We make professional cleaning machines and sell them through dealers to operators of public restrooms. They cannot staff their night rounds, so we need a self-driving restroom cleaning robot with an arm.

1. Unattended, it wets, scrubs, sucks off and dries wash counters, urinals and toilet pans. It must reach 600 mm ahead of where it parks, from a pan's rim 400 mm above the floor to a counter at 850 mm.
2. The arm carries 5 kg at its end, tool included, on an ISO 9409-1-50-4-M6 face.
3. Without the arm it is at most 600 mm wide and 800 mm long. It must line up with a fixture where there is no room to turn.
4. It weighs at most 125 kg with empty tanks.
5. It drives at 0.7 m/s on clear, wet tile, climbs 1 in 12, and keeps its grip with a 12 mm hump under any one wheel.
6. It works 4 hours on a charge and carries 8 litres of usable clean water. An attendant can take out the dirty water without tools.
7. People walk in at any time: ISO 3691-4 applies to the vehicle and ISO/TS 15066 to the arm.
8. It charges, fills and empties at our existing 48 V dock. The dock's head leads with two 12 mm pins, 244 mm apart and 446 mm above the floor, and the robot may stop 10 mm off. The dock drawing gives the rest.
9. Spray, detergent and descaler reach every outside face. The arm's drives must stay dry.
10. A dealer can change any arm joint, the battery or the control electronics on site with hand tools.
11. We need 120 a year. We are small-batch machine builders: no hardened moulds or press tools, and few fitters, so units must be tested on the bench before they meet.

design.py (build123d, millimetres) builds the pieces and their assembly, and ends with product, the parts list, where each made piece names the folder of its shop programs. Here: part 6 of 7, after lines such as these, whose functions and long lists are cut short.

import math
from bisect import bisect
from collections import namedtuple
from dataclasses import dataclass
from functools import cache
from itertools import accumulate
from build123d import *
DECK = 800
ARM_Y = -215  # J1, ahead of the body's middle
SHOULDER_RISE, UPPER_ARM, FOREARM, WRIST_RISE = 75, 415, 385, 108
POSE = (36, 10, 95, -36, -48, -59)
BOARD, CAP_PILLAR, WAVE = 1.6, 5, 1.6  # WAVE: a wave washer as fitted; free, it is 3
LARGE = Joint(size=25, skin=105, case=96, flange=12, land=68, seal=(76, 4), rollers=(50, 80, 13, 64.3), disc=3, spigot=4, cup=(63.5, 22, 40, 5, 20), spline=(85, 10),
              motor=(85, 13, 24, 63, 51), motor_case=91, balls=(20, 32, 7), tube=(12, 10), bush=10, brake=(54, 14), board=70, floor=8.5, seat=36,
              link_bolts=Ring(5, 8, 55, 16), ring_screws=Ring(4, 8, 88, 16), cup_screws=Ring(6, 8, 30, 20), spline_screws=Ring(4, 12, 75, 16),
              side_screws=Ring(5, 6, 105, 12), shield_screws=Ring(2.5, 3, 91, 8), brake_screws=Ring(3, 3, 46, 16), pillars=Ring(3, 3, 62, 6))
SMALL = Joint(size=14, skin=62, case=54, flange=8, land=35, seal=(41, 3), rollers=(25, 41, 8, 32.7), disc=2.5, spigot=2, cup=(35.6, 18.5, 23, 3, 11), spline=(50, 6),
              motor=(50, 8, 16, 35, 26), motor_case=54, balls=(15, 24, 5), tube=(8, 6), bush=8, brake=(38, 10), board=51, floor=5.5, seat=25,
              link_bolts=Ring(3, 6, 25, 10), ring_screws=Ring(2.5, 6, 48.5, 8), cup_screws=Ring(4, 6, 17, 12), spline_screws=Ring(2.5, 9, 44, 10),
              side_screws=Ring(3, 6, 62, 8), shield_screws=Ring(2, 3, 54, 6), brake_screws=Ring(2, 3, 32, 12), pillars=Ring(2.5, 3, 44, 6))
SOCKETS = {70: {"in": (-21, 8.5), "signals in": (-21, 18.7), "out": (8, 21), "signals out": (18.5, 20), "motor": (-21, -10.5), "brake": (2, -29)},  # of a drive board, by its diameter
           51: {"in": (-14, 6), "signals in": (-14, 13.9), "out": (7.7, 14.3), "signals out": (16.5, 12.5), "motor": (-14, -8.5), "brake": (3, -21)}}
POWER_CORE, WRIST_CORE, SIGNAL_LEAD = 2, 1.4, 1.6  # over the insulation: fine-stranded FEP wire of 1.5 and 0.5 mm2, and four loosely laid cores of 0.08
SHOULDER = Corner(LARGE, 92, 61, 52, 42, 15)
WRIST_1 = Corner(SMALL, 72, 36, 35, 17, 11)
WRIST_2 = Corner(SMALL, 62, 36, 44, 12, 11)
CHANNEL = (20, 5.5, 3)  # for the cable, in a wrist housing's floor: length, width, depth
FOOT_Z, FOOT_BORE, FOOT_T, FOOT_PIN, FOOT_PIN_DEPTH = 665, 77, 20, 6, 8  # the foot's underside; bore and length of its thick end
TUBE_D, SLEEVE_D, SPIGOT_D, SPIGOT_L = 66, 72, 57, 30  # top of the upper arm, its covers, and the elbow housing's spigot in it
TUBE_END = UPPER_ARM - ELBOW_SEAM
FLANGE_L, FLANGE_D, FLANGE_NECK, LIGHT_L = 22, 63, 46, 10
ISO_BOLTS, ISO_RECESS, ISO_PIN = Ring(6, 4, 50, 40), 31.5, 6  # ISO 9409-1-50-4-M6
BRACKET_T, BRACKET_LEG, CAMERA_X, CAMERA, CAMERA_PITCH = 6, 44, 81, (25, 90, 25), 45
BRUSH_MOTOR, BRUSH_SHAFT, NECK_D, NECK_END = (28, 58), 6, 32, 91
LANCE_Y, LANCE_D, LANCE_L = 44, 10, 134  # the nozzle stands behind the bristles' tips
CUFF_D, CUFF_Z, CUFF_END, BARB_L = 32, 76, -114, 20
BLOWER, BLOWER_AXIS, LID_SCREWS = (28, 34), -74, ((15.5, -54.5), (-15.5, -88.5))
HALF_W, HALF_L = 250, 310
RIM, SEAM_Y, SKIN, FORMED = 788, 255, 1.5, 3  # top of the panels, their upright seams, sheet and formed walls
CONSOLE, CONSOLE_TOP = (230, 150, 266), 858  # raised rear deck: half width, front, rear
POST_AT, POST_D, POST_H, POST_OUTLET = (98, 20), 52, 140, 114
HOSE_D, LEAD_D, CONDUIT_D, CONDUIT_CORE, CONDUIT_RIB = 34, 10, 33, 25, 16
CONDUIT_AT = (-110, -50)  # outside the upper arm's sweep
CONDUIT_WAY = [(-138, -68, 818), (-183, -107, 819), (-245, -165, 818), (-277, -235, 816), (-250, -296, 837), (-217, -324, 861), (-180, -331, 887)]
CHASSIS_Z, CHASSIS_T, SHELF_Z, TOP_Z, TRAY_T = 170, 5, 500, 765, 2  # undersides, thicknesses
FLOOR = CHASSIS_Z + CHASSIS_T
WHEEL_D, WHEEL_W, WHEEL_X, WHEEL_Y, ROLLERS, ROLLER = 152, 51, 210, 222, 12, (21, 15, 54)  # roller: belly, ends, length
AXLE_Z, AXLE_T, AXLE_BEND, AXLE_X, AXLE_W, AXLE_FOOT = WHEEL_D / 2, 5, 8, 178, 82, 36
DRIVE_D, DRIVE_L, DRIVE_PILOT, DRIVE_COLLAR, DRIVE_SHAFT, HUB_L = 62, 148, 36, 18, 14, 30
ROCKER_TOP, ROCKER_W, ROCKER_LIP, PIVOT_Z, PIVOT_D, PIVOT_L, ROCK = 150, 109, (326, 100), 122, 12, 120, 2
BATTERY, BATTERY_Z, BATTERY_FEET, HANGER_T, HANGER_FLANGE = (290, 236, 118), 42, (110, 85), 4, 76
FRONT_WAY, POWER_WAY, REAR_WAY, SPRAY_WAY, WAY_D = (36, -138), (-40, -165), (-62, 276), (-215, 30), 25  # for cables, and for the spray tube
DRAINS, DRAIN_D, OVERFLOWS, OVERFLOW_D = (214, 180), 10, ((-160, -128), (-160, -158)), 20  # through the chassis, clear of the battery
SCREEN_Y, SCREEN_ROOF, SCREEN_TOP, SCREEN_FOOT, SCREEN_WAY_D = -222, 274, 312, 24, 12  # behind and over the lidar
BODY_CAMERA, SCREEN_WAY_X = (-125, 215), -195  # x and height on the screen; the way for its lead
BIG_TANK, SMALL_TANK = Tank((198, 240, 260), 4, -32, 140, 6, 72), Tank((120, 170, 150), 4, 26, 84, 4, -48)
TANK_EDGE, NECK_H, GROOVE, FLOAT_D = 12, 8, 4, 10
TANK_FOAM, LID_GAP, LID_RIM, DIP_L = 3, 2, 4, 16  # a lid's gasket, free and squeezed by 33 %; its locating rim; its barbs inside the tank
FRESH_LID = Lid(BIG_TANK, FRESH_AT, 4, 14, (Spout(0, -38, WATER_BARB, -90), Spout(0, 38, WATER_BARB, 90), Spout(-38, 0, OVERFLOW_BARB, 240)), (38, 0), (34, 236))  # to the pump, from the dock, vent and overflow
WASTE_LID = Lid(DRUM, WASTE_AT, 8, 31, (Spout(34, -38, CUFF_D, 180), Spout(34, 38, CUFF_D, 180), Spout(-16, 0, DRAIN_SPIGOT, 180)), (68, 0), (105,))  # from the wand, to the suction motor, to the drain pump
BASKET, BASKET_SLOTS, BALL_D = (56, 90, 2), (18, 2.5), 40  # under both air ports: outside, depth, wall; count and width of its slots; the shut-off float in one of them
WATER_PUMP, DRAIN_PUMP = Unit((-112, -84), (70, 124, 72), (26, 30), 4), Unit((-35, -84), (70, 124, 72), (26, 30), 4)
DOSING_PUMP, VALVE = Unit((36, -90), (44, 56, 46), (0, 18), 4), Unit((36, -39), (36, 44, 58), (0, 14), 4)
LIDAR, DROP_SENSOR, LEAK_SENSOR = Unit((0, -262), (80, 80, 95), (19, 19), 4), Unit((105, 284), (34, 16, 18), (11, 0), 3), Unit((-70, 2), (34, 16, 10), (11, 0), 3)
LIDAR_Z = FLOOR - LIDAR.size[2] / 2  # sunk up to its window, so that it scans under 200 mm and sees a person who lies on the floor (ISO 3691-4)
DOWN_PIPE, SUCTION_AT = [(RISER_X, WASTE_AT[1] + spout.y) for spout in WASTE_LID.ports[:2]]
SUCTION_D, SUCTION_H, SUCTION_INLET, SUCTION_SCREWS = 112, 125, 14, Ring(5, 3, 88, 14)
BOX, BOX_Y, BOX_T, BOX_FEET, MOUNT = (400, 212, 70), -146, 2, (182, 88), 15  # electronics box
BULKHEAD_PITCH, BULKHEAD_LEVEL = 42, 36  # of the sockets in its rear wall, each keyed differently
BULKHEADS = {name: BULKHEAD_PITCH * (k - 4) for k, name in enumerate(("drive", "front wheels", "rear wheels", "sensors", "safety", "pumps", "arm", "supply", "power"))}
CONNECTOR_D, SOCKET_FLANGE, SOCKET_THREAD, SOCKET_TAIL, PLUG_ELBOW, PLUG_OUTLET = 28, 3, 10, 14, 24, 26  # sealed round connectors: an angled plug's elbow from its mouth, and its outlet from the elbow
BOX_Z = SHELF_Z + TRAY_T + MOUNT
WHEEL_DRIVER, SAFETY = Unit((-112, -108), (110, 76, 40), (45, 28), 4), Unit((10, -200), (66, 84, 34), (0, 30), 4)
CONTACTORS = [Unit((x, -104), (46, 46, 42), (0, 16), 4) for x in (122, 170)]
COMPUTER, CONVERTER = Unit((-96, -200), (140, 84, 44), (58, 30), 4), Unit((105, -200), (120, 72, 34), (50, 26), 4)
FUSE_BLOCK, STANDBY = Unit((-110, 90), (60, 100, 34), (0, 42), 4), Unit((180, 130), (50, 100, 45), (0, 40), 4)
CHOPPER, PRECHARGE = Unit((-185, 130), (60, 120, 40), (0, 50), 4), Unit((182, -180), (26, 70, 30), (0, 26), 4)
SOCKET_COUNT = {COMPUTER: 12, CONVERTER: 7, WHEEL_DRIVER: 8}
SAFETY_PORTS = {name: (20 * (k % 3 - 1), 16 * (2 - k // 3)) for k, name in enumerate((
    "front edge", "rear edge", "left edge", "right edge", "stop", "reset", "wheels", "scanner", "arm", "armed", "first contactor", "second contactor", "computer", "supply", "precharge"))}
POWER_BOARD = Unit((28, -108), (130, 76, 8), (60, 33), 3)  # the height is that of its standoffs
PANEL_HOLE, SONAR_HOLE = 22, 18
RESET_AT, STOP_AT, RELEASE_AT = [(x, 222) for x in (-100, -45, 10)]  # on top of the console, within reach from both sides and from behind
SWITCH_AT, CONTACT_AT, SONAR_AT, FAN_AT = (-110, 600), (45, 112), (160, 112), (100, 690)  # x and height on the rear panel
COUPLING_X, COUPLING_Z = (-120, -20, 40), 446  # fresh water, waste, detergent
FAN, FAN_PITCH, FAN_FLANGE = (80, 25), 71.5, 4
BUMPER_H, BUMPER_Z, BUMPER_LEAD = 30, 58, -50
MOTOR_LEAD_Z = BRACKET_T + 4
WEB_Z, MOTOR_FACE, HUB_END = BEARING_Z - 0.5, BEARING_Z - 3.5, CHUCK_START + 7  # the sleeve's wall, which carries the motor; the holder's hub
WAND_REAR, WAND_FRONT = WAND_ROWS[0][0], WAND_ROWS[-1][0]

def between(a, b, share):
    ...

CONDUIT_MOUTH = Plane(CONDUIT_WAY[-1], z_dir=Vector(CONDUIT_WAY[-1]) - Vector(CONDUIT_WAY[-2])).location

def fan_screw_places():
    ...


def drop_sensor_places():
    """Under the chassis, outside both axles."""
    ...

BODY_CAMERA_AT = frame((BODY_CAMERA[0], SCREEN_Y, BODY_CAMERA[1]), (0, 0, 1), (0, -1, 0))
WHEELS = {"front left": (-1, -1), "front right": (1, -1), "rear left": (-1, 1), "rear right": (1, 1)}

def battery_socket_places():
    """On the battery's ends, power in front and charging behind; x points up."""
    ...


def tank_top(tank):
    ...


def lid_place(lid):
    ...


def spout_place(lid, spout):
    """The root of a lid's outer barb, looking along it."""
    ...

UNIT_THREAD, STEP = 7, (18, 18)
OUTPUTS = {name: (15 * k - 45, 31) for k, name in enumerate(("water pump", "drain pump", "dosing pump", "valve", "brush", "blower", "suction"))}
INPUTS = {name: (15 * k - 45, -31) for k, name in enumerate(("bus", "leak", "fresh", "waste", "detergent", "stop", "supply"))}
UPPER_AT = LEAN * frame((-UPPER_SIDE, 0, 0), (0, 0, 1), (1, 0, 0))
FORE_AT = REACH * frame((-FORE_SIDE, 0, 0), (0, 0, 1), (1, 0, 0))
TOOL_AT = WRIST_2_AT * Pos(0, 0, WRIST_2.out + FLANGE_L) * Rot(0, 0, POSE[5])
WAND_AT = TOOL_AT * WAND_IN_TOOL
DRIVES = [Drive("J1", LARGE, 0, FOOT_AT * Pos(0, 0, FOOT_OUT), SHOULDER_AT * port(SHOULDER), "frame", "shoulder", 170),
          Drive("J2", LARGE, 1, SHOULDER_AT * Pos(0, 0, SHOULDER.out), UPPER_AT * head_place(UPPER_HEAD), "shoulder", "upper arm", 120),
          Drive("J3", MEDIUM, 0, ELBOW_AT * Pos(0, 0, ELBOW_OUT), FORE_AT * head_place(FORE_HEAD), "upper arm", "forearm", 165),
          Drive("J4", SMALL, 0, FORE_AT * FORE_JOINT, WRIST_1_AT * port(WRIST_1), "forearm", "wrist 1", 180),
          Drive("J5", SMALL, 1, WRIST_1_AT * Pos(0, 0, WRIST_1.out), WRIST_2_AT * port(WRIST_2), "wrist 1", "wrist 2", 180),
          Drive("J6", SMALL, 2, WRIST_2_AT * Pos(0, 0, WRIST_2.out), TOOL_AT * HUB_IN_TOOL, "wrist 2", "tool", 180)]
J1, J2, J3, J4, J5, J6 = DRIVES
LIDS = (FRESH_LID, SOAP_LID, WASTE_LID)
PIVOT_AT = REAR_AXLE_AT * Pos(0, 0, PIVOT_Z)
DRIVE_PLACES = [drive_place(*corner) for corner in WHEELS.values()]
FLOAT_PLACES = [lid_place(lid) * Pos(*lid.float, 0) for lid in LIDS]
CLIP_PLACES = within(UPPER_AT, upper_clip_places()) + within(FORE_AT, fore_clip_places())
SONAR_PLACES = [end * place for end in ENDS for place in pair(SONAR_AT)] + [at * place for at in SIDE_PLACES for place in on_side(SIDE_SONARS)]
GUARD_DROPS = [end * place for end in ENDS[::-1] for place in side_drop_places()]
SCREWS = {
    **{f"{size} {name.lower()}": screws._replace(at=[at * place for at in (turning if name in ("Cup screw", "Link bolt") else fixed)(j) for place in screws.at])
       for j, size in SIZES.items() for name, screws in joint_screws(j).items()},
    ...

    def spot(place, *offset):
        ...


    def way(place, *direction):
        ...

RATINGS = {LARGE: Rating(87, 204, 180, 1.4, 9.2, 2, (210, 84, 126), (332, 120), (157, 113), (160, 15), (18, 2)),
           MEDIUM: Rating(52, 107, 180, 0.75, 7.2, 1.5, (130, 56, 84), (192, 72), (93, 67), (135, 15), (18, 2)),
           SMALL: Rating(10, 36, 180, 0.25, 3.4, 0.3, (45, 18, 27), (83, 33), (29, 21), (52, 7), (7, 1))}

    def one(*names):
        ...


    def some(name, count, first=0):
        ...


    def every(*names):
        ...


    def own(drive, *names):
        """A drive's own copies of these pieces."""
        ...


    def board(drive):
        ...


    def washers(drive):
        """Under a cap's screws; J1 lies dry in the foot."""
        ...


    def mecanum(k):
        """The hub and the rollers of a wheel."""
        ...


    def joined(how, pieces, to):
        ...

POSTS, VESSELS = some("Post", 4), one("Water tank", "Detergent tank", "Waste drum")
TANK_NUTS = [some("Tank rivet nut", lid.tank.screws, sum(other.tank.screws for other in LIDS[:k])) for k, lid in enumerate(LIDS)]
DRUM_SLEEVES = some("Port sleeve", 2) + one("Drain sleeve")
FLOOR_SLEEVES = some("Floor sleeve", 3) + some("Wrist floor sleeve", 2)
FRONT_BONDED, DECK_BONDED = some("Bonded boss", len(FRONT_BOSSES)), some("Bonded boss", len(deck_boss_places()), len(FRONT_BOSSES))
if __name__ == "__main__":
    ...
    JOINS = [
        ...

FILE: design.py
        ["Post cap-1", "Hose post-1", "glue"], ["Blower-1", "Wand-1", "glue"], *joined("glue", one("LED ring", "Light ring"), one("Tool flange")), *joined("press", one("Tool pin", "Flange plug"), one("Tool flange")),
        *joined("press", one("Brush outer ring", "Brush seal"), one("Motor sleeve")),
        ["Wand tip-1", "Wand-1", "press"], *joined("press", some("Wand insert", 2) + some("Lid insert", 2), one("Wand")),  # the inserts are knurled and melted in
        *[join for drive in DRIVES for join in (
            *joined("press", own(drive, "lip seal"), own(drive, "front ring")), *joined("press", own(drive, "dowel"), own(drive, "hub")), *joined("press", own(drive, "lead sleeve"), own(drive, "end shield")),
            *joined("glue", own(drive, "hub"), own(drive, "cable tube")), *joined("press", own(drive, "output encoder ring"), own(drive, "cable tube")), *joined("glue", own(drive, "stator"), own(drive, "motor housing")),
            *joined("glue", own(drive, "rotor"), own(drive, "rotor shaft")), *joined("glue", own(drive, "ball outer ring")[:1], own(drive, "motor housing")),
            *joined("press", own(drive, "wave generator", "ball inner ring", "inner seal", "tube bush", "motor encoder ring"), own(drive, "rotor shaft")),
            *joined("press", own(drive, "brake disc"), own(drive, "rotor shaft")))],  # only its hub is pressed on
    ]

    # ---------------------------------------------------------------- motion
    def hinge(name, on, moves, place, axis=None, **more):
        return {"name": name, "type": "hinge", "on": on, "moves": moves, "at": spot(place), "axis": axis or way(place), **more}

    AS_DRAWN = [-angle if drive is J3 else angle for drive, angle in zip(DRIVES, POSE)]  # J3's drive looks the other way
    JOINTS = [
        hinge("rear axle", "frame", "rocker", PIVOT_AT, [0, 1, 0], range=[-ROCK, ROCK], holds_by="load"),  # the floor sets it, between two buffers
        *[hinge(f"{name} wheel", "rocker" if y > 0 else "frame", f"{name} wheel", Pos(x * WHEEL_X, y * WHEEL_Y, AXLE_Z), [1, 0, 0]) for name, (x, y) in WHEELS.items()],
        # The cartridges have no stops. Within these ranges the controller keeps the arm off the body, and bars the poses that would draw the stretch hose or the lead taut
        *[hinge(drive.name, drive.on, drive.moves, drive.at, range=[-drive.travel - angle, drive.travel - angle]) for drive, angle in zip(DRIVES, AS_DRAWN)],
        *[hinge(f"{drive.name} rotor", drive.on, f"{drive.name} rotor", drive.at * Pos(0, 0, drive.joint.stack_front)) for drive in DRIVES],
        hinge("brush", "tool", "brush", TOOL_AT * Pos(0, 0, MOTOR_FACE)),
    ]
    POWERED = [
        *[{"joint": drive.name, "by": own(drive, "stator", "rotor"), **dict(zip(("rated", "peak", "speed"), RATINGS[drive.joint])), "brake": True} for drive in DRIVES],
        *[{"joint": f"{name} wheel", "by": [f"Wheel motor-{k + 1}", f"Wheel shaft-{k + 1}"], "rated": 7, "peak": 18, "speed": 600, "brake": True} for k, name in enumerate(WHEELS)],
        {"joint": "brush", "by": one("Brush motor", "Brush shaft"), "rated": 0.2, "peak": 0.6, "speed": 1320, "brake": False},
    ]

    # ---------------------------------------------------------------- order of assembly
    ABOVE, BELOW, AHEAD, ASTERN, RIGHT, LEFT = [0, 0, 1], [0, 0, -1], [0, -1, 0], [0, 1, 0], [1, 0, 0], [-1, 0, 0]

    def put(pieces, direction=None, travel=20):
        return {"put": [pieces] if isinstance(pieces, str) else pieces, **({"from": direction, "travel": round(travel, 1)} if direction else {})}

    def led(pieces, *moves):
        return {"put": pieces, "path": [list(move) for move in moves]}

    def built(name, *steps):
        return {"group": name, "steps": list(steps)}

    def tighten(pieces, room=0):
        """Screws that point the same way go in at one step."""
        steps = {}
        for piece in every(pieces) if isinstance(pieces, str) else pieces:
            name, number = piece.rsplit("-", 1)
            direction = way(SCREWS[name].at[int(number) - 1])
            steps.setdefault(tuple(round(v, 3) for v in direction), put([], direction, SCREWS[name].length + 1 + room))["put"].append(piece)
        return list(steps.values())

    def cartridge(drive, *last):
        j, front, rear, mine = drive.joint, way(drive.at), way(drive.at, 0, 0, -1), lambda *names: own(drive, *names)
        bearings, depth = list(zip(mine("ball outer ring"), mine("ball inner ring"))), j.spline_front - j.track + 2
        # The motor is built and tried by itself. While a hub is pressed on, the shaft's other end stands on a post, so that no force passes the balls.
        motor = built(f"{drive.name} motor", put(mine("motor housing")), put(list(bearings[0]), rear, 45), put(mine("stator"), rear, 35),
                      built(f"{drive.name} shaft", put(mine("rotor shaft")), put(mine("rotor"), rear, 50), put(list(bearings[1]), rear, 30)), put(f"@{drive.name} shaft", rear, depth),
                      put(mine("end shield"), rear, 30), *tighten(mine("shield screw")), put(mine("lead sleeve"), rear), put(mine("wave washer"), rear), put(mine("wave generator"), front, 15),
                      put(mine("brake", "brake disc"), rear), *tighten(mine("brake screw")), put(mine("motor encoder ring"), rear), put(mine("tube bush"), rear), put(mine("inner seal"), front))
        return built(drive.name, put(mine("gear housing")), put(mine("O-ring"), front, 35), put(mine("roller outer ring", "roller inner ring"), front), put(mine("front ring"), front), *tighten(mine("ring screw")),
                     put(mine("lip seal"), front), put(mine("hub"), front, 40), put(mine("dowel"), front), put(mine("clamp disc"), rear, 50), put(mine("flexspline"), rear, 50),
                     *tighten(mine("cup screw")), put(mine("cable tube"), rear, 70), put(mine("circular spline"), rear), *tighten(mine("spline screw"), 8),
                     motor, put(f"@{drive.name} motor", rear, depth), *tighten(mine("motor screw")),
                     put(mine("output encoder ring"), rear), put(mine("board pillar"), rear), put(board(drive), rear), put(mine("cap pillar"), rear), *last)

    def fit(drive, *last):
        """A cartridge slides into its barrel."""
        return [cartridge(drive, *last), put(f"@{drive.name}", way(drive.at), 10 - drive.joint.pillar_end), *tighten(own(drive, "side screw"))]

    def lined(link, drive):
        """A link, with the sleeve in its floor."""
        return [put(f"{link}-1"), put(FLOOR_SLEEVES[DRIVES.index(drive)], way(drive.at, 0, 0, -1))]

    def bolt_on(link, drive):
        return [put(link, way(drive.at)), *tighten(own(drive, "link bolt"), drive.joint.skin)]

    def close(drive, *pieces):
        return [*[put(piece, way(drive.at, 0, 0, -1), 70) for piece in (*one(*pieces), washers(drive)) if piece], *tighten(own(drive, "cap screw"))]

    def wheel_drive(k):
        x, outward = list(WHEELS.values())[k][0], way(DRIVE_PLACES[k])
        return [led([f"Wheel motor-{k + 1}", f"Wheel shaft-{k + 1}"], (-4 * x, 0, 0), (0, 0, -80)), *tighten(some("Wheel motor screw", 4, 4 * k)), put(f"Wheel key-{k + 1}", ABOVE, 6)]

    def wheel(k):
        outward = way(DRIVE_PLACES[k])
        return [put(mecanum(k), outward, HUB_L + 2), put(f"Wheel washer-{k + 1}", outward), *tighten([f"Wheel screw-{k + 1}"])]

    def tank(k, name, gasket, switch, lid_screws, *fittings):
        filler = [put([f"Filler neck-{k + 1}", f"Drain cock-{k + 1}"], (LEFT, RIGHT)[k]), put(f"Filler cap-{k + 1}", ABOVE)] if LIDS[k] is not WASTE_LID else []
        return built(name, put(VESSELS[k]), *filler, put(TANK_NUTS[k], ABOVE), put(f"{gasket}-1", ABOVE),
                     built(f"{name} lid", put(f"{name} lid-1"), put(f"{switch}-1", BELOW), put(f"Small panel nut-{k + 1}", ABOVE), *fittings),
                     put(f"@{name} lid", ABOVE, LIDS[k].levels[-1] + 30), *tighten(lid_screws))

    def fittings(k, sonars, edge, outward):
        """The sensors and the bumper of a panel."""
        return [put(some("Ultrasonic sensor", *sonars), outward, 30), put(some("Sensor nut", *sonars), [-v for v in outward], 30), put(edge, outward), *tighten(some("Bumper screw", 3, 3 * k))]

    def guard(k, outward):
        return [built(f"guard {k + 1}", put(f"Side guard-{k + 1}"), put(some("Drop sensor", 2, 4 + 2 * k), BELOW), *tighten(some("Guard sensor screw", 4, 4 * k))), put(f"@guard {k + 1}", outward, 80)]

    OUT, BACK, UNDER = way(TOOL_AT), way(TOOL_AT, 0, 0, -1), way(TOOL_AT, -1, 0, 0)
    ORDER = [
        put("Chassis-1"), put("Lidar bracket-1", BELOW), put("Front axle-1", BELOW), put("Fork-1", BELOW), put("Post-1", RIGHT), put("Post-2", RIGHT), put("Post-3", LEFT), put("Post-4", LEFT), put("Shelf-1", ABOVE, 320),
        put("Side rail-1", RIGHT, 25), put("Side rail-2", LEFT, 25), put(some("Cross rail", 2), ABOVE, 170), put(some("Rail sleeve", 4), ABOVE, 45), put("Top plate-1", ABOVE, 40),
        put(some("Post rivet nut", 8), RIGHT), put(some("Post rivet nut", 8, 8), LEFT), put(some("Clinch nut", 6, 4), AHEAD),
        put([*some("Tray grommet", 3), *some("Chassis grommet", 2), *one("Shelf edge trim", "Top edge trim")], ABOVE), put(some("Buffer", 2), BELOW),
        built("arm plate", put("Arm plate-1"), put(some("Foot pin", 2), ABOVE)), put("@arm plate", AHEAD, 240), *tighten("Arm plate bolt"),
        put("Manifold-1", BELOW, 35), put("Manifold gasket-1", ABOVE),
        put("Suction motor-1", ABOVE, 20), *tighten("Suction motor screw", 50), put(DRUM_SLEEVES, RIGHT), put("Exhaust sleeve-1", ASTERN, 25),
        put(one("Fuse block", "Standby battery", "Braking chopper"), ABOVE), *tighten(every("Fuse block screw", "Standby screw", "Chopper screw"), 35),
        put([*some("Diaphragm pump", 2), *one("Dosing pump", "Spray valve", "Leak sensor")], ABOVE), *tighten(every("Pump screw", "Leak sensor screw")),
        tank(0, "Fresh water", "Water tank gasket", "Water level switch", some("Tank lid screw", BIG_TANK.screws)),
        led(["@Fresh water"], (18, 0, 0), (0, 300, 0)), led(["Long strap-1"], (0, 0, GROOVE + 1), (0, 120, 0)), put("Chassis grommet-3", BELOW),
        put(some("Drop sensor", 4), BELOW), *tighten("Drop sensor screw"),
        *tighten(some("Strap screw", 2)), put([*some("Buffer", 2, 2), "Drum guide-1"], ABOVE), *tighten("Guide screw"), put("Lidar-1", ABOVE, 60), *tighten("Lidar screw"),
        built("screen", put("Lidar screen-1"), put(one("Screen grommet", "Body camera"), AHEAD), *tighten("Body camera screw")), put("@screen", ABOVE, 105), *tighten("Screen screw", 90),
        *wheel_drive(0), *wheel_drive(1),
        built("rear axle", put("Rocker-1"), put("Pivot bush-1", AHEAD), put("Pivot bush-2", ASTERN), *wheel_drive(2), *wheel_drive(3)),
        put("@rear axle", BELOW, 60), put("Pivot bolt-1", ASTERN, PIVOT_L + 20), put("Pivot nut-1", AHEAD), *[step for k in range(4) for step in wheel(k)],
        built("battery", put("Battery hanger-1"), put("Battery-1", ABOVE, 135), *tighten("Battery screw")), led(["@battery"], (0, 0, -20), (480, 0, 0)),
        put("Battery plug-1", AHEAD, SOCKET_THREAD + 2), put("Battery plug-2", ASTERN, SOCKET_THREAD + 2), *guard(0, RIGHT), *guard(1, LEFT), put(some("Hanger washer", 4), BELOW), *tighten("Hanger screw"),
        built("deck", put("Deck-1"), put(DECK_BONDED, BELOW), put("Collar-1", ABOVE), put("Collar seal-1", ABOVE), put("Hose post-1", ABOVE, 65), *tighten("Post screw"), put("Post cap-1", ABOVE),
              put("Conduit-1", ABOVE), put("Conduit nut-1", BELOW), put("Conduit seal-1", way(CONDUIT_MOUTH))),
        put("@deck", ABOVE, 70), *tighten("Deck screw", 30),
        put(one("Stop button", "Reset button", "Release switch"), ABOVE), put(one("Stop contacts", "Reset contacts", "Release contacts"), BELOW, 130),  # through the service window
        built("arm", put("Arm foot-1"), *fit(J1, *close(J1, "Cable plate")), built("shoulder", *lined("Shoulder housing", J1)), *bolt_on("@shoulder", J1),
              *fit(J2), *close(J2, "Shoulder gasket", "Shoulder cap"),
              built("upper arm", *lined("Upper arm", J2), built("elbow", put("Elbow housing-1"), *fit(J3)), put("@elbow", way(UPPER_AT, 1, 0, 0), SPIGOT_L + 5), *tighten("Spigot screw"),
                    *close(J3, "Elbow cover"), put("Arm fairing-1", way(UPPER_AT), 50), *tighten("Fairing screw"), put(some("Lead clip", 2), way(CLIP_PLACES[0])), *tighten(some("Clip screw", 2))),
              *bolt_on("@upper arm", J2), put("Upper arm gasket-1", way(J2.at)), put("Upper arm cap-1", way(J2.at)), *tighten("Upper arm cap screw"),
              built("forearm", *lined("Forearm", J3), *fit(J4), *close(J4, "Forearm end gasket", "Forearm end cap"), put(some("Lead clip", 2, 2), way(CLIP_PLACES[2])), *tighten(some("Clip screw", 2, 2))),
              *bolt_on("@forearm", J3), put("Forearm gasket-1", way(J3.at)), put("Forearm cap-1", way(J3.at)), *tighten("Forearm cap screw"),
              built("first wrist", *lined("First wrist housing", J4)), *bolt_on("@first wrist", J4), *fit(J5), *close(J5, "First wrist gasket", "First wrist cap"),
              built("second wrist", *lined("Second wrist housing", J5)), *bolt_on("@second wrist", J5), *fit(J6), *close(J6, "Second wrist gasket", "Second wrist cap"),
              built("flange", put("Tool flange-1"), put("LED ring-1", BACK), put("Light ring-1", BACK), put("Tool pin-1", OUT)), *bolt_on("@flange", J6), put("Flange plug-1", OUT)),
        put("@arm", ABOVE, 150), *tighten("Foot bolt", 45),
        built("front panel", put("Front panel-1"), put(FRONT_BONDED, ASTERN), *[put(piece, AHEAD) for piece in some("Trim strip", 2) + one("Centre panel")]),
        put("@front panel", AHEAD, 70), *tighten("Front panel screw", 150),
        # The box is wired and tried on the bench. It goes in and out at the right side, with its nine plugs off.
        built("electronics", put("Electronics box-1"), put(some("Board standoff", 4), BELOW), put(some("Clinch nut", 2), RIGHT), put(some("Clinch nut", 2, 2), LEFT),
              put(some("Rubber mount", 4), BELOW), *tighten("Box screw"), put(some("Box socket", len(BULKHEADS)), ASTERN), put(some("Socket nut", len(BULKHEADS)), AHEAD),
              put(one("Wheel driver", "Computer", "Safety controller", "Converter", "Precharge relay", "Power board") + some("Contactor", 2), ABOVE, 75),
              *tighten("Unit screw"), *tighten("Board screw"), put("Box lid-1", ABOVE, 30), *tighten("Box lid screw")),
        led(["@electronics"], (0, 0, 4), (0, 46, 0), (470, 0, 0)), *tighten("Mount screw", 35), put(some("Box plug", len(BULKHEADS)), ASTERN),
        tank(1, "Detergent", "Detergent tank gasket", "Detergent level switch", some("Tank lid screw", SMALL_TANK.screws, BIG_TANK.screws)),
        built("strapped detergent", put("@Detergent"), put("Short strap-1", ABOVE, 150)), put("@strapped detergent", RIGHT, 200), *tighten(some("Strap screw", 2, 2), 60),
        built("wand", put("Wand-1"), put(some("Wand insert", 2), way(TOOL_AT, 1, 0, 0)), put(some("Lid insert", 2), BACK), put("Blower-1", BACK, 45), put("Wand lid-1", BACK), *tighten("Wand lid screw"), put("Wand tip-1", OUT)),
        built("brush drive", put("Motor sleeve-1"), put(one("Brush motor", "Brush shaft"), BACK, 70), *tighten("Brush motor screw"), put(one("Brush outer ring", "Brush inner ring"), OUT, 35), put("Brush seal-1", OUT)),
        built("tool", put("Tool bracket-1"), put("@wand", UNDER), *tighten("Wand screw"), put("Camera-1", OUT), *tighten("Camera screw"), put("Spray lance-1", OUT), put("Small panel nut-4", BACK),
              put("Tool body-1", OUT), *tighten("Bracket screw"), *tighten("Tool body screw"), put("@brush drive", OUT, 30),
              put("Tool plate-1", OUT, 65), *tighten("Plate screw"), put("Brush holder-1", OUT, 30), *tighten("Set screw")),
        put("@tool", OUT), *[led([bolt], way(at, 0, 0, ISO_BOLTS.length + 16), way(at, 40, 0, 0)) for bolt, at in zip(every("Tool bolt"), SCREWS["Tool bolt"].at)], put("Brush-1", OUT),
        built("skirt", put("Skirt-1"), *fittings(0, (2, 0), "Bumper-1", AHEAD)), put("@skirt", AHEAD, 70), *tighten("Skirt screw"),
        built("rear panel", put("Rear panel-1"), *fittings(1, (2, 2), "Bumper-2", ASTERN), put("Dock guide-1", ASTERN), put(["Main switch-1", *some("Charging contact", 2), *some("Water coupling", 3)], ASTERN, 40),
              put([*one("Switch contacts", "Fan"), *some("Large panel nut", 5)], AHEAD, 40),
              *[led([f"Fan nut-{k + 1}"], (place.position.X - FAN_AT[0], 0, place.position.Z - FAN_AT[1])) for k, place in enumerate(fan_screw_places())], *tighten("Fan screw")),
        put("@rear panel", ASTERN, 70), *tighten(every("Rear panel screw", "Dock guide screw")),
        built("right side", put("Right side panel-1"), put(some("Hatch nut", 8), LEFT), *fittings(2, (3, 4), "Side bumper-1", RIGHT)), put("@right side", RIGHT, 40),
        built("left side", put("Side panel-1"), put(some("Hatch nut", 4, 8), RIGHT), *fittings(3, (3, 7), "Side bumper-2", LEFT)), put("@left side", LEFT, 40), *tighten("Side panel screw"),
        tank(2, "Waste water", "Waste drum gasket", "Float switch", "Drum lid screw", put("Basket-1", BELOW),
             built("cage", put("Basket-2"), put("Shut-off ball-1", ABOVE, BASKET[1]), put("Filter sock-1", BELOW, BASKET[1])), put("@cage", BELOW, 20)),
        put("@Waste water", RIGHT, 260), built("hatch", put("Hatch-1"), put("Hatch pad-1", LEFT)), put("@hatch", RIGHT, 40), put("Filler hatch-1", RIGHT), put("Filler hatch-2", LEFT), *tighten("Hatch screw"),
    ]

    # ---------------------------------------------------------------- cables and hoses
    def cable(d, finish, *runs):
        """Each run is a body with the points that the cable has on it."""
        stops = [(name, Vector(point)) for name, points in runs for point in points]
        legs = [(b - a).normalized() for (_, a), (_, b) in zip(stops, stops[1:])]
        headings = [(a + b).normalized() for a, b in zip([legs[0], *legs], [*legs, legs[-1]])]
        return {"d": d, "finish": finish, "through": [[name, [round(v, 1) for v in point], [round(v, 3) for v in heading]] for (name, point), heading in zip(stops, headings)]}

    def on(name, place, *points):
        return name, [spot(place, *point) for point in points]

    def wire(d, *points, finish="black rubber"):
        return cable(d, finish, ("frame", points))

    def at_socket(drive, name, *before, aside=0):
        """The last points of a lead that ends in a socket of a drive board."""
        x, y = SOCKETS[drive.joint.board][name]
        return on(drive.on, drive.at, *before, (x, aside - y, drive.joint.board_back - 3))

    def via_notch(drive, name, y, *then, aside=0):
        j = drive.joint
        return at_socket(drive, name, (3 - j.board / 2, y + aside, j.board_front + 5), (4 - j.board / 2, y + aside, j.board_back - 1.5), *then, aside=aside)

    def through(drive, name, aside):
        """From a drive board's outgoing socket through its cable tube and the next link's floor."""
        j, (x, y) = drive.joint, SOCKETS[drive.joint.board][name]
        return [on(drive.on, drive.at, (x + aside, -y, j.board_back - 3), (0.35 * x + aside, -0.35 * y, j.board_back - 6), (0, aside, j.board_front + 3), (0, aside, j.track + 20)),
                on(drive.moves, drive.output, (0, -aside, -20), (0, -aside, -2))]

    def round_corner(c, drive, aside):
        """Inside an L-shaped housing, between its floor and the motor."""
        j = drive.joint
        gap = (c.port - j.floor - 0.6 + CHANNEL[2] * (j is SMALL) + j.motor_case / 2) / 2
        return on(drive.on, drive.at, (-gap - 3.5, aside, -c.out - 1.5), (-gap, aside, -c.out - 8), (1 - gap, aside, min(j.shield_end - 3, -c.out - 13)))

    def in_link(to, aside):
        """The way through the link that carries this drive."""
        if to is J3:
            return on(to.on, UPPER_AT * Pos(0, aside, 0), (0, 0, 24), (20, 0, 4), (150, 0, 0), (TUBE_END - 40, 0, -4), (TUBE_END - 5, 0, -14), (UPPER_ARM - 40, 0, -17))
        if to is J4:
            return on(to.on, FORE_AT * Pos(0, -aside, 0), (0, 0, -8), (14, 0, 2), (120, 0, 0), (FOREARM - 60, 0, 10), (FOREARM - 30, 0, 17))
        return round_corner({"J2": SHOULDER, "J5": WRIST_1, "J6": WRIST_2}[to.name], to, aside)

    def loom(drive, to):
        """A cartridge's own leads to the next board: 48 V, signals and ground, loose side by side."""
        core = WRIST_CORE if drive.joint is SMALL else POWER_CORE
        apart = (core + SIGNAL_LEAD) / 2
        return [cable(d, finish, *through(drive, f"{kind}out", aside), in_link(to, aside), via_notch(to, f"{kind}in", -1, aside=aside))
                for d, finish, kind, aside in ((core, RED, "", -apart), (SIGNAL_LEAD, VIOLET, "signals ", 0), (core, "black rubber", "", apart))]

    def joint_leads(drive):
        j, thick = drive.joint, 2 if drive.joint is SMALL else 3
        return [cable(thick, "#d8762a rubber", on(drive.on, drive.at, (-j.lead_radius, 0, j.stack_end - j.overhang), (-j.lead_radius, 0, j.shield_end - 2)), via_notch(drive, "motor", 2.5)),
                cable(1.5, "red rubber", on(drive.on, drive.at, (-j.brake[0] / 2 * 0.95, j.brake[0] / 2 * 0.3, j.shield_end - 5)), via_notch(drive, "brake", 3, (9 - j.board / 2, 8, j.board_back - 3)))]

    def socket(unit, k):
        """Down into the k-th socket of a finned unit."""
        x, y = unit.at[0] + unit.size[0] * ((k + 0.5) / SOCKET_COUNT[unit] - 0.5), unit.at[1] + (unit.size[1] - STEP[0]) / 2
        return [(x, y + 7, PLUG_Z + (4 if y < BOX_Y else -5)), (x, y, BOX_Z + BOX_T + STEP[1] - 3)]

    def safety(name):
        x, y = [a + b for a, b in zip(SAFETY.at, SAFETY_PORTS[name])]
        return [(x, y + 10, IN_BOX - 4), (x, y, BOX_Z + BOX_T + SAFETY.size[2] - 5)]

    def terminal(name):
        x, y = [a + b for a, b in zip(POWER_BOARD.at, {**OUTPUTS, **INPUTS}[name])]
        return [(x, y + 5, PLUG_Z - 6), (x, y, BOX_Z + POWER_BOARD.size[2] + BOARD + 3)]

    def boxed(d, name, *points, finish="black rubber"):
        """A lead inside the electronics box, from the socket of this name; over the rear row of units, if it goes further."""
        start, end = Vector(BULKHEADS[name], BOX_Y + BOX[1] / 2 - SOCKET_TAIL + 1, PLUG_Z), Vector(points[0])
        over = [(*between(start, end, share)[:2], IN_BOX) for share in (0.3, 0.8)] if end.Y < POWER_BOARD.at[1] else []
        return wire(d, start, *over, *points, finish=finish)

    def plugged(name):
        """From astern into a plug of the box. Its outlet looks down, so the lead makes a drip loop."""
        return [(BULKHEADS[name], OUTLET_Y + y, OUTLET_Z + z) for y, z in ((2 * LOOP, 0), (LOOP, -LOOP), (0, 0), (0, 2))]

    def risen(name):
        """Straight up through the shelf into a plug of the box."""
        return [(BULKHEADS[name], OUTLET_Y, z) for z in (SHELF_Z - 60, SHELF_Z, OUTLET_Z + 2)]

    def past_plug(name):
        """Up through the shelf beside a plug, and astern."""
        return [(BULKHEADS[name] + BULKHEAD_PITCH / 2, OUTLET_Y + y, SHELF_Z + z) for y, z in ((0, -60), (0, -10), (LOOP, 14), (2 * LOOP, 24))]

    def up_through(way_at, x, y):
        """Up through the chassis behind the front axle, at this offset in a grommet."""
        return [(way_at[0] + x, way_at[1] + y, z) for z in (CHASSIS_Z - 22, FLOOR + 10, FLOOR + 100)]

    def from_front(x, y, name):
        return [*up_through(FRONT_WAY, x, y), *risen(name)]

    def from_side(side, k, name):
        """From between the wheels, round the battery's corner."""
        way_at, x = FRONT_WAY if side > 0 else POWER_WAY, 3.2 * k - 1.6
        return [(side * 175, -105, 119 + 5 * k), (side * 135, -142, 122 + 5 * k), (way_at[0] + side * 30, way_at[1] - 4, 128 + 5 * k), *up_through(way_at, x, -5.2), *risen(name)]

    def from_rear(x, y, name):
        """Up behind the tanks and forward over the shelf."""
        return [*[(REAR_WAY[0] + x, REAR_WAY[1] + y, z) for z in (CHASSIS_Z - 15, FLOOR + 10, SHELF_Z - 10, SHELF_Z + 12)], (REAR_WAY[0] + x, 215, PLUG_Z), (REAR_WAY[0] + x, 90, PLUG_Z), *plugged(name)]

    def spigot(lid, k, *along):
        """On the line of a lid's barb, so far from its root."""
        return [spot(lid_place(lid) * spout_place(lid, lid.ports[k]), 0, 0, far) for far in along]

    def dip_tube(lid, k, aside=0):
        x, y, d, _ = lid.ports[k]
        return wire(d + 3, *on("frame", lid_place(lid), (x, y, -LID_RIM - 1), (x, y, -2 * DIP_L), (x, y + aside, lid.tank.wall + 5 - LID_GAP - tank_top(lid.tank)))[1], finish=CLEAR_HOSE)

    def overflow(k):
        return [(*OVERFLOWS[k], z) for z in (FLOOR + 45, FLOOR + 5, CHASSIS_Z - 28)]

    def coupling(k):
        return COUPLING_X[k], HALF_L - 20, COUPLING_Z

    def on_unit(unit, x, y, z):
        return unit.at[0] + x, unit.at[1] + y, FLOOR + z

    def barb(pump, side, rise=0):
        return on_unit(pump, 18 * side, pump.size[1] / 2 - 20, pump.size[2] + 4 + rise)

    def fuse(k, side, rise=0):
        return FUSE_BLOCK.at[0] + side * (FUSE_BLOCK.size[0] / 2 - 8), FUSE_BLOCK.at[1] + 18 * k - 27, SHELF_Z + TRAY_T + 21 + rise

    def stud(k, side):
        x, y, z = CONTACTORS[k].at[0] + 10 * side, CONTACTORS[k].at[1], BOX_Z + BOX_T + CONTACTORS[k].size[2]
        return [(x, y + 28, z), (x, y, z - 2)]

    def battery_plug(k, side):
        """Up out of one of the battery's plugs."""
        return [spot(Pos(0, 0, BATTERY_Z) * battery_socket_places()[k], PLUG_OUTLET + rise, 3.7 * side, SOCKET_FLANGE + PLUG_ELBOW) for rise in (-2, 8)]

    def pole(side):
        """From the battery's power plug up into the wet bay."""
        return [*battery_plug(0, -side), *up_through(POWER_WAY, 3.7 * side, 3.5)]

    def sonar(k):
        return spot(SONAR_PLACES[k], 0, 0, -27)

    def drop(k):
        """Where the lead leaves a floor sensor's inner end or side."""
        at = (drop_sensor_places() + GUARD_DROPS)[k].position
        return at.X - math.copysign(16 if k < 4 else 7, at.X), at.Y, at.Z - 9

    def under_console(at, x=0):
        """From a contact block down through the service window."""
        return [(at[0] + x, at[1], z) for z in (CONSOLE_TOP - FORMED - 47, TOP_Z - 25)]

    PLUG_Z, IN_BOX, INSIDE, LOOP = BOX_Z + BULKHEAD_LEVEL, BOX_Z + BOX[2] - 14, HALF_L - SKIN, 20
    OUTLET_Y, OUTLET_Z = BOX_Y + BOX[1] / 2 + SOCKET_FLANGE + PLUG_ELBOW, PLUG_Z - PLUG_OUTLET
    RED, BLUE, VIOLET, CLEAR_HOSE = "red rubber", "#3c86c8 rubber", "#7a4fa0 rubber", "#e8e6dc rubber"
    UP_THE_FOOT = [(0, 10, IN_BOX + 30), (0, -60, IN_BOX + 30), (0, -160, IN_BOX + 29), (0, ARM_Y + 18, FOOT_Z - 25), (-8, ARM_Y + 5, FOOT_Z + 8)]
    UP_THE_CONDUIT = [(CONDUIT_AT[0] + 20, 20, IN_BOX + 40), (CONDUIT_AT[0], CONDUIT_AT[1] + 12, FOOT_Z + 20), (*CONDUIT_AT, TOP_Z - 15)]
    FORK_IN_LEAD = (0, LANCE_Y, -34)  # where the tool's lead ends in a sealed plug and a dry-break coupling; its branches stay on the tool
    STANDBY_TOP, SUCTION_PLUG = (STANDBY.at[0], STANDBY.at[1] - 30, SHELF_Z + TRAY_T + STANDBY.size[2] - 1), (SUCTION_AT[0] - 41, SUCTION_AT[1], SHELF_Z + SUCTION_H - 8)
    PRECHARGE_TOP = BOX_Z + BOX_T + PRECHARGE.size[2] - 1

    # Rails.
    # 48 V, 50 A: battery, main switch, two contactors in series, fuse block. From there 12 A to the arm, 15 A to the wheel driver, 10 A to the suction motor.
    # The first contactor closes without load. The precharge relay then fills the drivers' capacitors through 10 ohm (5.4 A at most), and after 0.2 s the second one bridges it.
    # The chopper stays on the drives' side of both, and holds that bus to 57 V: it takes 650 W, where base and arm return 570 W at most.
    # The controller holds the arm to 570 W and the wrist to 290 W, so an axis gives its peak torque only at low speed. The wrist's boards bear 6 A, and each has a 6.3 A fuse at its input.
    # The contacts charge the battery with 15 A through its one-way input, so they are dead away from the dock.
    # 24 V, 10 A: converter (fed ahead of the contactors) to the safety controller and through it the lidar, to the standby battery and to the power board, which switches both pumps, dosing pump, valve, brush motor,
    # blower and the suction motor's enable input. Each of these outputs has its own fuse, and the board turns the brush off when its current shows a stall.
    # 12 V, 8 A: converter to the fan and to the computer, which reads the lidar, feeds and reads both cameras and five chains of floor and ultrasonic sensors, and leads the CAN bus to arm, wheel driver and power board.
    # The safety controller watches both contacts of the stop button, the lidar's two safe outputs, each bumper on an input of its own, the wheels' encoders, the arm's monitors and all mirror contacts.
    # Emergency stop (the button, a broken lead, or channels that disagree): it drops SAFE, the wheel driver's torque, both contactors and the 24 V of the power board's loads, and all brakes close. Only the reset button arms it again.
    # Protective stop (the lidar's field, or a bumper): arm and base brake and are watched at rest, and the contactors stay in. The computer may then creep away from the pressed edge; any other move is an emergency stop.
    # The base drives ahead at 0.8 m/s only while the lidar's field is clear, 450 mm past the bumper; with 90 ms of delay it stops in 180 mm on wet tile.
    # Nearer than that, sideways, backward and turning it is held to 0.15 m/s, and stops in 8 mm, within the edges' 20 and 38 mm.
    # The drop sensors stop it short of a step only from 0.15 m/s, so it goes faster only over floor that the body's depth camera has seen.
    # Each drive board has a second controller that reads both encoder rings and the phase currents, and can cut the gate supply. From both channels the safety controller holds tool and elbow to 0.25 m/s and 60 N (ISO/TS 15066).
    # The arm's signal lead holds CAN, SAFE and RELEASE. SAFE is 48 V through the safety controller's relays and a 1 A fuse; it feeds all brakes, and without it no board has a gate supply.
    # CAN has 120 ohm at both ends (ISO 11898-2): on the power board, and through a solder jumper on J6's board.
    # The key switch has a contact in the stop button's loop, which opens first.
    # Held to one side, it then puts the standby battery's 24 V on RELEASE. That reaches no bus and no controller: it lifts only the brakes of J1 and the wrist, and the arm can be swung aside while J2 and J3 hold its weight.
    # Held to the other, it lifts the wheels' brakes through the wheel driver's release input.
    # Level switches and leak sensor go to the power board; an open contact or lead stops the pumps, the suction and the dock, which fills at 5 l/min, less than the overflows pass.
    # In the arm two power cores and the signal lead run from board to board, and the 48 V ends at the LED ring. Each board drives its motor and its brake, and reads both encoder rings with chips on its underside.
    # These leads have no jacket, so a joint's turn winds them loosely round each other. They are laced to a cap pillar at both ends, and no twist reaches a plug.
    # They belong to their cartridge: they are threaded through its tube on the bench, before their contacts are clipped into the plugs, which then pass every link's floor.
    # Each wheel motor's cable holds phases, encoder and brake. The tool's lead holds the water tube, the brush's and the blower's 24 V, and the camera's USB.
    # Suction runs for 30 % of the time (105 W); with computer and sensors (60 W), arm (80 W), wheels, pumps and blower (60 W) that is about 300 W, or 4.2 hours on 90 % of the battery.
    # The suction hose stretches to twice its length, and the lead's loops give slack to elbow and wrist.
    # Each lead ends in a keyed plug and is tied to the trays, and each hose has a clip on its barb; the small plugs, ties and clips aren't drawn
    CABLES = [
        # suction hose, and the tool's lead with its branches
        cable(HOSE_D, "black rubber", ("frame", [(POST_AT[0], POST_AT[1] - POST_D / 2 - 1, DECK + POST_OUTLET), (POST_AT[0], POST_AT[1] - POST_D / 2 - BARB_L, DECK + POST_OUTLET), (100, -58, 900), (118, -86, 866), (165, -86, 844), (236, -82, 836), (282, -135, 832),
                                                 (246, -208, 828), (176, -244, 826), (129, -268, 858), (88, -282, 897)]),
              ("shoulder", [(46, -298, 930), (-13, -325, 951), (-67, -352, 947), (-115, -360, 931), (-168, -325, 926)]), ("upper arm", [(-238, -200, 937)]), ("forearm", [(-325, -50, 955)]),
              ("tool", [(-396, 68, 969)]), on("tool", WAND_AT, (CUFF_Z, 0, CUFF_END - 26), (CUFF_Z, 0, CUFF_END + 16))),
        cable(LEAD_D, "black rubber", ("frame", [(*CONDUIT_AT, TOP_Z - 15), (*CONDUIT_AT, DECK), (CONDUIT_AT[0] - 10, CONDUIT_AT[1] - 6, CONDUIT_WAY[0][2] - 1), *CONDUIT_WAY, spot(CONDUIT_MOUTH, 0, 0, 6)]),
              ("upper arm", [(-160, -325, 903), (-170, -274, 908), (-167, -258, 915), (-146, -247, 952), *[spot(at, x, -11, 6.5) for at in CLIP_PLACES[:2] for x in (-6, 6)],
                             (-160, -217, 1137), (-146, -189, 1150), (-136, -168, 1122), (-132, -164, 1050), (-130, -135, 1014), (-130, -106, 1050)]),  # slack for the elbow
              ("forearm", [(-131, -126, 1150), (-134, -120, 1196), *[spot(at, x, -11, 6.5) for at in CLIP_PLACES[2:] for x in (-6, 6)], (-266, 78, 1138)]), ("wrist 1", [(-314, 100, 1121), (-359, 122, 1136), (-385, 160, 1180)]),
              ("wrist 2", [(-384, 188, 1232), (-410, 208, 1248), (-440, 205, 1226)]), on("tool", TOOL_AT, FORK_IN_LEAD, (0, LANCE_Y, -6))),
        cable(4, "black rubber", on("tool", TOOL_AT, FORK_IN_LEAD, (22, 46, -16), (55, 42, -12), (CAMERA_X - 3, 38, -16), (CAMERA_X + 2, 36, -7), (CAMERA_X, 36, BRACKET_T + 1))),
        cable(3, "black rubber", on("tool", TOOL_AT, FORK_IN_LEAD, (-14, 52, -14), (-16, 46, 7), (-3, 34.5, MOTOR_LEAD_Z), (0, 28, MOTOR_LEAD_Z), (0, 16, MOTOR_LEAD_Z), (0, 7, MOTOR_FACE - BRUSH_MOTOR[1] + 0.5))),
        cable(3, "black rubber", on("tool", TOOL_AT, FORK_IN_LEAD, (-24, 40, -22), (-48, 14, -16), (-54, 0, -4), (-54, 0, WAND_REAR + 1), (BLOWER_AXIS + 13, 0, WAND_REAR + 7))),
        # the arm's 48 V and signals, from board to board; motor and brake leads
        cable(5, "grey rubber", ("frame", [fuse(0, 1), fuse(0, 1, 25), (-45, 48, IN_BOX + 20), *UP_THE_FOOT]), at_socket(J1, "in")),
        cable(3, VIOLET, ("frame", [*plugged("arm")[::-1], (60, 36, IN_BOX + 12), *[(x + 5, y, z) for x, y, z in UP_THE_FOOT]]), at_socket(J1, "signals in", (-12, -10, LARGE.board_back - 8))),
        *[lead for drive, to in zip(DRIVES, DRIVES[1:]) for lead in loom(drive, to)],
        *[cable(1, finish, *through(J6, "out", y), on("tool", TOOL_AT, (-1, -y, -FLANGE_L), (-6, -y, SMALL.floor / 2 - FLANGE_L), (-FLANGE_NECK / 2 - 0.5, -y, SMALL.floor / 2 - FLANGE_L)))
          for finish, y in ((RED, -0.5), ("black rubber", 0.5))],
        *[lead for drive in DRIVES for lead in joint_leads(drive)],
        # 48 V
        wire(7, *pole(1), (-30, -95, 350), *past_plug("sensors"), (-30, 100, 590), (SWITCH_AT[0] + 8, 215, SWITCH_AT[1]), (SWITCH_AT[0] + 8, INSIDE - 47, SWITCH_AT[1]), finish=RED),
        wire(6.5, (SWITCH_AT[0] - 8, INSIDE - 47, SWITCH_AT[1]), (SWITCH_AT[0] - 8, 200, SWITCH_AT[1]), (0, 45, 590), (120, 36, 565), *plugged("power"), finish=RED), boxed(6.5, "power", (155, -70, PLUG_Z + 6), (125, -82, PLUG_Z + 10), stud(0, -1)[1], finish=RED),
        wire(7, stud(0, 1)[1], stud(1, -1)[1], finish=RED),
        boxed(6.5, "power", *stud(1, 1), finish=RED), wire(6.5, *plugged("power")[::-1], (125, 32, 575), (10, 32, 600), fuse(3, 1, 40), fuse(3, 1), finish=RED),
        *[wire(3, stud(1, side)[1], (CONTACTORS[1].at[0] + 10 * side, -128, IN_BOX), (PRECHARGE.at[0] + 6 * side, -152, IN_BOX - 8), (PRECHARGE.at[0] + 6 * side, -158, PRECHARGE_TOP), finish=RED) for side in (-1, 1)],
        wire(7, *pole(-1), (-70, -95, 350), *past_plug("front wheels"), (-118, 46, SHELF_Z + 32), fuse(0, -1)),
        *[wire(4, fuse(3, side), fuse(3, side, 28), (-160, CHOPPER.at[1] + 10 * side, 570), (CHOPPER.at[0], CHOPPER.at[1] + 10 * side, SHELF_Z + TRAY_T + CHOPPER.size[2] - 1), finish=RED if side > 0 else "black rubber") for side in (-1, 1)],
        wire(4, stud(0, -1)[1], (122, -135, IN_BOX - 6), *socket(CONVERTER, 5), finish=RED),
        wire(4, fuse(1, -1), fuse(1, -1, 40), (0, 36, 578), (95, 34, 555), *plugged("supply")), boxed(4, "supply", *socket(CONVERTER, 6)),
        wire(6, fuse(1, 1), fuse(1, 1, 32), (-140, 55, 565), *plugged("drive")), boxed(6, "drive", *socket(WHEEL_DRIVER, 0)),
        wire(6, fuse(2, 1), fuse(2, 1, 45), (-30, 125, 610), SUCTION_PLUG),
        *[wire(5, (s * CONTACT_AT[0], HALF_L - 19, CONTACT_AT[1] + 8), (s * 48, 287, 143), (s * 48, 268, 160), (s * 48, 172, 160), (20 + s * 40, 145 + s * 5, 145), *battery_plug(1, s)[::-1],
               finish=RED if s > 0 else "black rubber") for s in (-1, 1)],
        # wheel motors
        *[wire(6.5, (s * 44, 29 - WHEEL_Y, AXLE_Z), (s * 22 + 22, -160, 88), *from_front(s * 3.7, 3.5, "front wheels")) for s in (-1, 1)],
        *[cable(6.5, "black rubber", ("rocker", [(s * 44, WHEEL_Y + 29, AXLE_Z), (s * 30 - 25, 280, 82)]), ("frame", [(REAR_WAY[0] + s * 3.7 - 3, 286, 112), *from_rear(s * 3.7, 3.5, "rear wheels")])) for s in (-1, 1)],
        *[boxed(6.5, name, *socket(WHEEL_DRIVER, k)) for name, sockets in (("front wheels", (2, 3)), ("rear wheels", (5, 6))) for k in sockets],
        # safety controller, inside the box
        wire(4, *socket(CONVERTER, 0)[::-1], (36, -180, IN_BOX + 2), *safety("supply")),
        wire(5, *safety("armed")[::-1], (20, -160, IN_BOX), *terminal("stop")),
        *[wire(4, (unit.at[0], unit.at[1] - 19, BOX_Z + 24), (unit.at[0] - 15, -146, PLUG_Z + 6 * k), (70, -185, IN_BOX + 5 * k), *safety(name)) for k, (unit, name) in enumerate(zip(CONTACTORS, ("first contactor", "second contactor")))],
        wire(3, (PRECHARGE.at[0], -205, PRECHARGE_TOP), (PRECHARGE.at[0] - 16, -210, IN_BOX - 4), (60, -218, IN_BOX), *safety("precharge")),
        wire(3, *socket(COMPUTER, 11)[::-1], (-22, -180, IN_BOX + 2), *safety("computer"), finish=VIOLET),
        wire(5, *socket(WHEEL_DRIVER, 4)[::-1], (-96, -86, IN_BOX - 2), (-40, -150, IN_BOX + 4), *safety("wheels")),
        boxed(4, "arm", *safety("arm"), finish=VIOLET), boxed(3, "safety", (-12, -66, PLUG_Z), *socket(WHEEL_DRIVER, 7)),
        *[boxed(3, "safety", *safety(name)) for name in ("front edge", "rear edge", "left edge", "right edge", "stop", "reset", "scanner")],
        # stop, reset, bumpers, the feed of SAFE, and brake release
        wire(5, *under_console(STOP_AT), (-35, 170, 690), (-8, 60, 600), *plugged("safety")), wire(3, *under_console(RESET_AT), (-80, 170, 690), (-14, 60, 600), *plugged("safety")),
        wire(3, (-BUMPER_LEAD, -HALF_L - 1, BUMPER_Z), (-BUMPER_LEAD, -290, BUMPER_Z + 6), (58, -255, 125), (46, -170, 128), *from_front(6.4, -2, "safety")),
        wire(3, (BUMPER_LEAD, HALF_L + 1, BUMPER_Z), (BUMPER_LEAD, 298, BUMPER_Z + 4), (-72, 294, 100), (-70, 286, 135), *from_rear(-3.2, -2, "safety")),
        *[wire(3, (s * (HALF_W + 1), s * BUMPER_LEAD, BUMPER_Z), (s * 232, s * BUMPER_LEAD, BUMPER_Z + 4), (s * 190, -35 - s * 35, 95), *from_side(s, 0, "safety")) for s in (-1, 1)],
        wire(3, fuse(0, 1), fuse(0, 1, 20), (-20, 42, 570), (55, 36, 555), *plugged("arm"), finish=RED),
        boxed(4, "supply", *socket(CONVERTER, 4)), wire(4, *plugged("supply")[::-1], (STANDBY_TOP[0] - 8, 70, PLUG_Z + 20), (STANDBY_TOP[0] - 8, *STANDBY_TOP[1:])),
        wire(4, *under_console(RELEASE_AT, 8), (40, 205, 690), (STANDBY_TOP[0] - 20, 150, 640), STANDBY_TOP),
        wire(2, *under_console(RELEASE_AT, -12), *under_console(STOP_AT, 12)[::-1]),
        wire(3, *under_console(RELEASE_AT), (40, 190, 690), (125, 100, 630), (110, 45, 565), *plugged("arm")),
        wire(3, *under_console(RELEASE_AT, -8), (-10, 170, 690), (-2, 60, 600), *plugged("safety")),
        # 24 V and its switches
        wire(5, *socket(CONVERTER, 2)[::-1], (80, -146, PLUG_Z + 8), *terminal("supply")),
        *[boxed(3, "pumps", *terminal(name)) for name in (*OUTPUTS, "leak", "fresh", "waste", "detergent")],
        *[wire(4, on_unit(unit, 0, y, z), on_unit(unit, 0, y, z + 60), *risen("pumps")) for unit, y, z in ((WATER_PUMP, -40, 59), (DRAIN_PUMP, -40, 59), (DOSING_PUMP, 24, 29), (VALVE, -9, 57), (LEAK_SENSOR, 0, 9))],
        *[wire(3, *plugged("pumps")[::-1], (10, y, 580), *UP_THE_CONDUIT) for y in (38, 41)],  # brush and blower
        wire(3, *plugged("pumps")[::-1], (20, 50, 570), (0, 100, 615), (SUCTION_PLUG[0], SUCTION_PLUG[1] - 6, SUCTION_PLUG[2])),
        wire(3, spot(FLOAT_PLACES[0], 0, 0, 15), spot(FLOAT_PLACES[0], 0, -10, 36), (-20, 20, 484), (28, -8, 484), *risen("pumps")[1:]),
        wire(3, spot(FLOAT_PLACES[1], 0, 0, 15), spot(FLOAT_PLACES[1], -10, 0, 45), (55, -35, 405), *risen("pumps")),
        wire(3, spot(FLOAT_PLACES[2], 0, 0, 15), spot(FLOAT_PLACES[2], 4, -12, 36), (182, 40, 478), (130, 5, 470), (65, -10, 475), *risen("pumps")[1:]),  # unplugged before the drum comes out
        # 12 V, sensors and CAN
        wire(3, (FAN_AT[0], INSIDE - 3, FAN_AT[1] - FAN[0] / 2 + 1), (FAN_AT[0] + 10, 285, 632), (125, 200, 600), (126, 70, 580), *plugged("supply")), boxed(3, "supply", *socket(CONVERTER, 3)),
        wire(4, *socket(CONVERTER, 1)[::-1], (10, -150, PLUG_Z + 16), *socket(COMPUTER, 10)),
        wire(3, *socket(COMPUTER, 9)[::-1], (-35, -146, PLUG_Z + 8), *terminal("bus"), finish=VIOLET),
        wire(3, *socket(COMPUTER, 8)[::-1], (-80, -135, IN_BOX), (-136, -86, IN_BOX - 4), *socket(WHEEL_DRIVER, 1), finish=VIOLET),
        *[boxed(3, "sensors", *socket(COMPUTER, k)) for k in range(8)],
        wire(4, *plugged("sensors")[::-1], (-60, 36, 570), *UP_THE_CONDUIT),
        *[wire(3.5, (x, LIDAR.at[1] + LIDAR.size[1] / 2 - 1, LIDAR_Z + 18), (x, -205, LIDAR_Z + 18), (x + 20, -163, 135), *from_front(x - 4.5, -1.8, name)) for x, name in ((-2, "sensors"), (2, "safety"))],
        wire(4, spot(BODY_CAMERA_AT, 0, CAMERA[1] / 2 - 1, 14), (SCREEN_WAY_X + 4, SCREEN_Y - 18, FLOOR + 28), (SCREEN_WAY_X, SCREEN_Y - 5, FLOOR + 18), (SCREEN_WAY_X, SCREEN_Y + 6, FLOOR + 18),
             (SCREEN_WAY_X + 4, -190, 225), (-130, -130, 310), *risen("sensors")),
        # each chain runs from sensor to sensor: at the ends, low on the sides, and high on both sides
        *[wire(3, (s * (SONAR_AT[0] - SONAR_HOLE / 2 + 1), end * 286, SONAR_AT[1]), (s * 135, end * 286, 118), (s * 90, end * 285, 138), (s * 80, end * 284, 153), drop(n)) for k, n, s, end in ((0, 2, 1, -1), (1, 0, -1, -1), (2, 1, -1, 1), (3, 3, 1, 1))],
        wire(3, drop(0), (-68, -292, 152), (-52, -295, 116), (52, -295, 116), (68, -292, 152), drop(2)), wire(3, drop(1), (-60, 295, 156), (60, 295, 156), drop(3)),
        wire(3, drop(2), (70, -262, 150), (50, -175, 140), *from_front(3.2, -2, "sensors")), wire(3, drop(1), (-76, 282, 152), *from_rear(0, -5, "sensors")),
        *[wire(3, sonar(k), (s * 205, end * 15, 116), (s * 200, end * 85, 148), drop(n)) for k, s, drops in ((4, 1, (4, 5)), (7, -1, (7, 6))) for n, end in zip(drops, (-1, 1))],
        *[wire(3, drop(n), (s * 200, -112, 148), *from_side(s, 1, "sensors")) for n, s in ((4, 1), (7, -1))],
        *[wire(3, sonar(k), (s * 205, -s * 125, 700), (s * 205, s * 125, 700), sonar(k + 1)) for k, s in ((5, 1), (8, -1))],
        wire(3, sonar(6), (190, 165, 725), (-190, 165, 725), sonar(8)), wire(3, sonar(8), (-195, 120, 680), (-80, 45, 590), *plugged("sensors")),
        # water, detergent, waste and vacuum
        wire(14, *spigot(FRESH_LID, 0, 9, 28), (-107, 16, 452), (-122, -20, 410), barb(WATER_PUMP, -1, 60), barb(WATER_PUMP, -1, -4), finish=BLUE),
        wire(14, barb(WATER_PUMP, 1, -4), barb(WATER_PUMP, 1, 45), (-45, -12, 345), on_unit(VALVE, -12, 14, 110), on_unit(VALVE, -12, 14, 22), finish=BLUE),
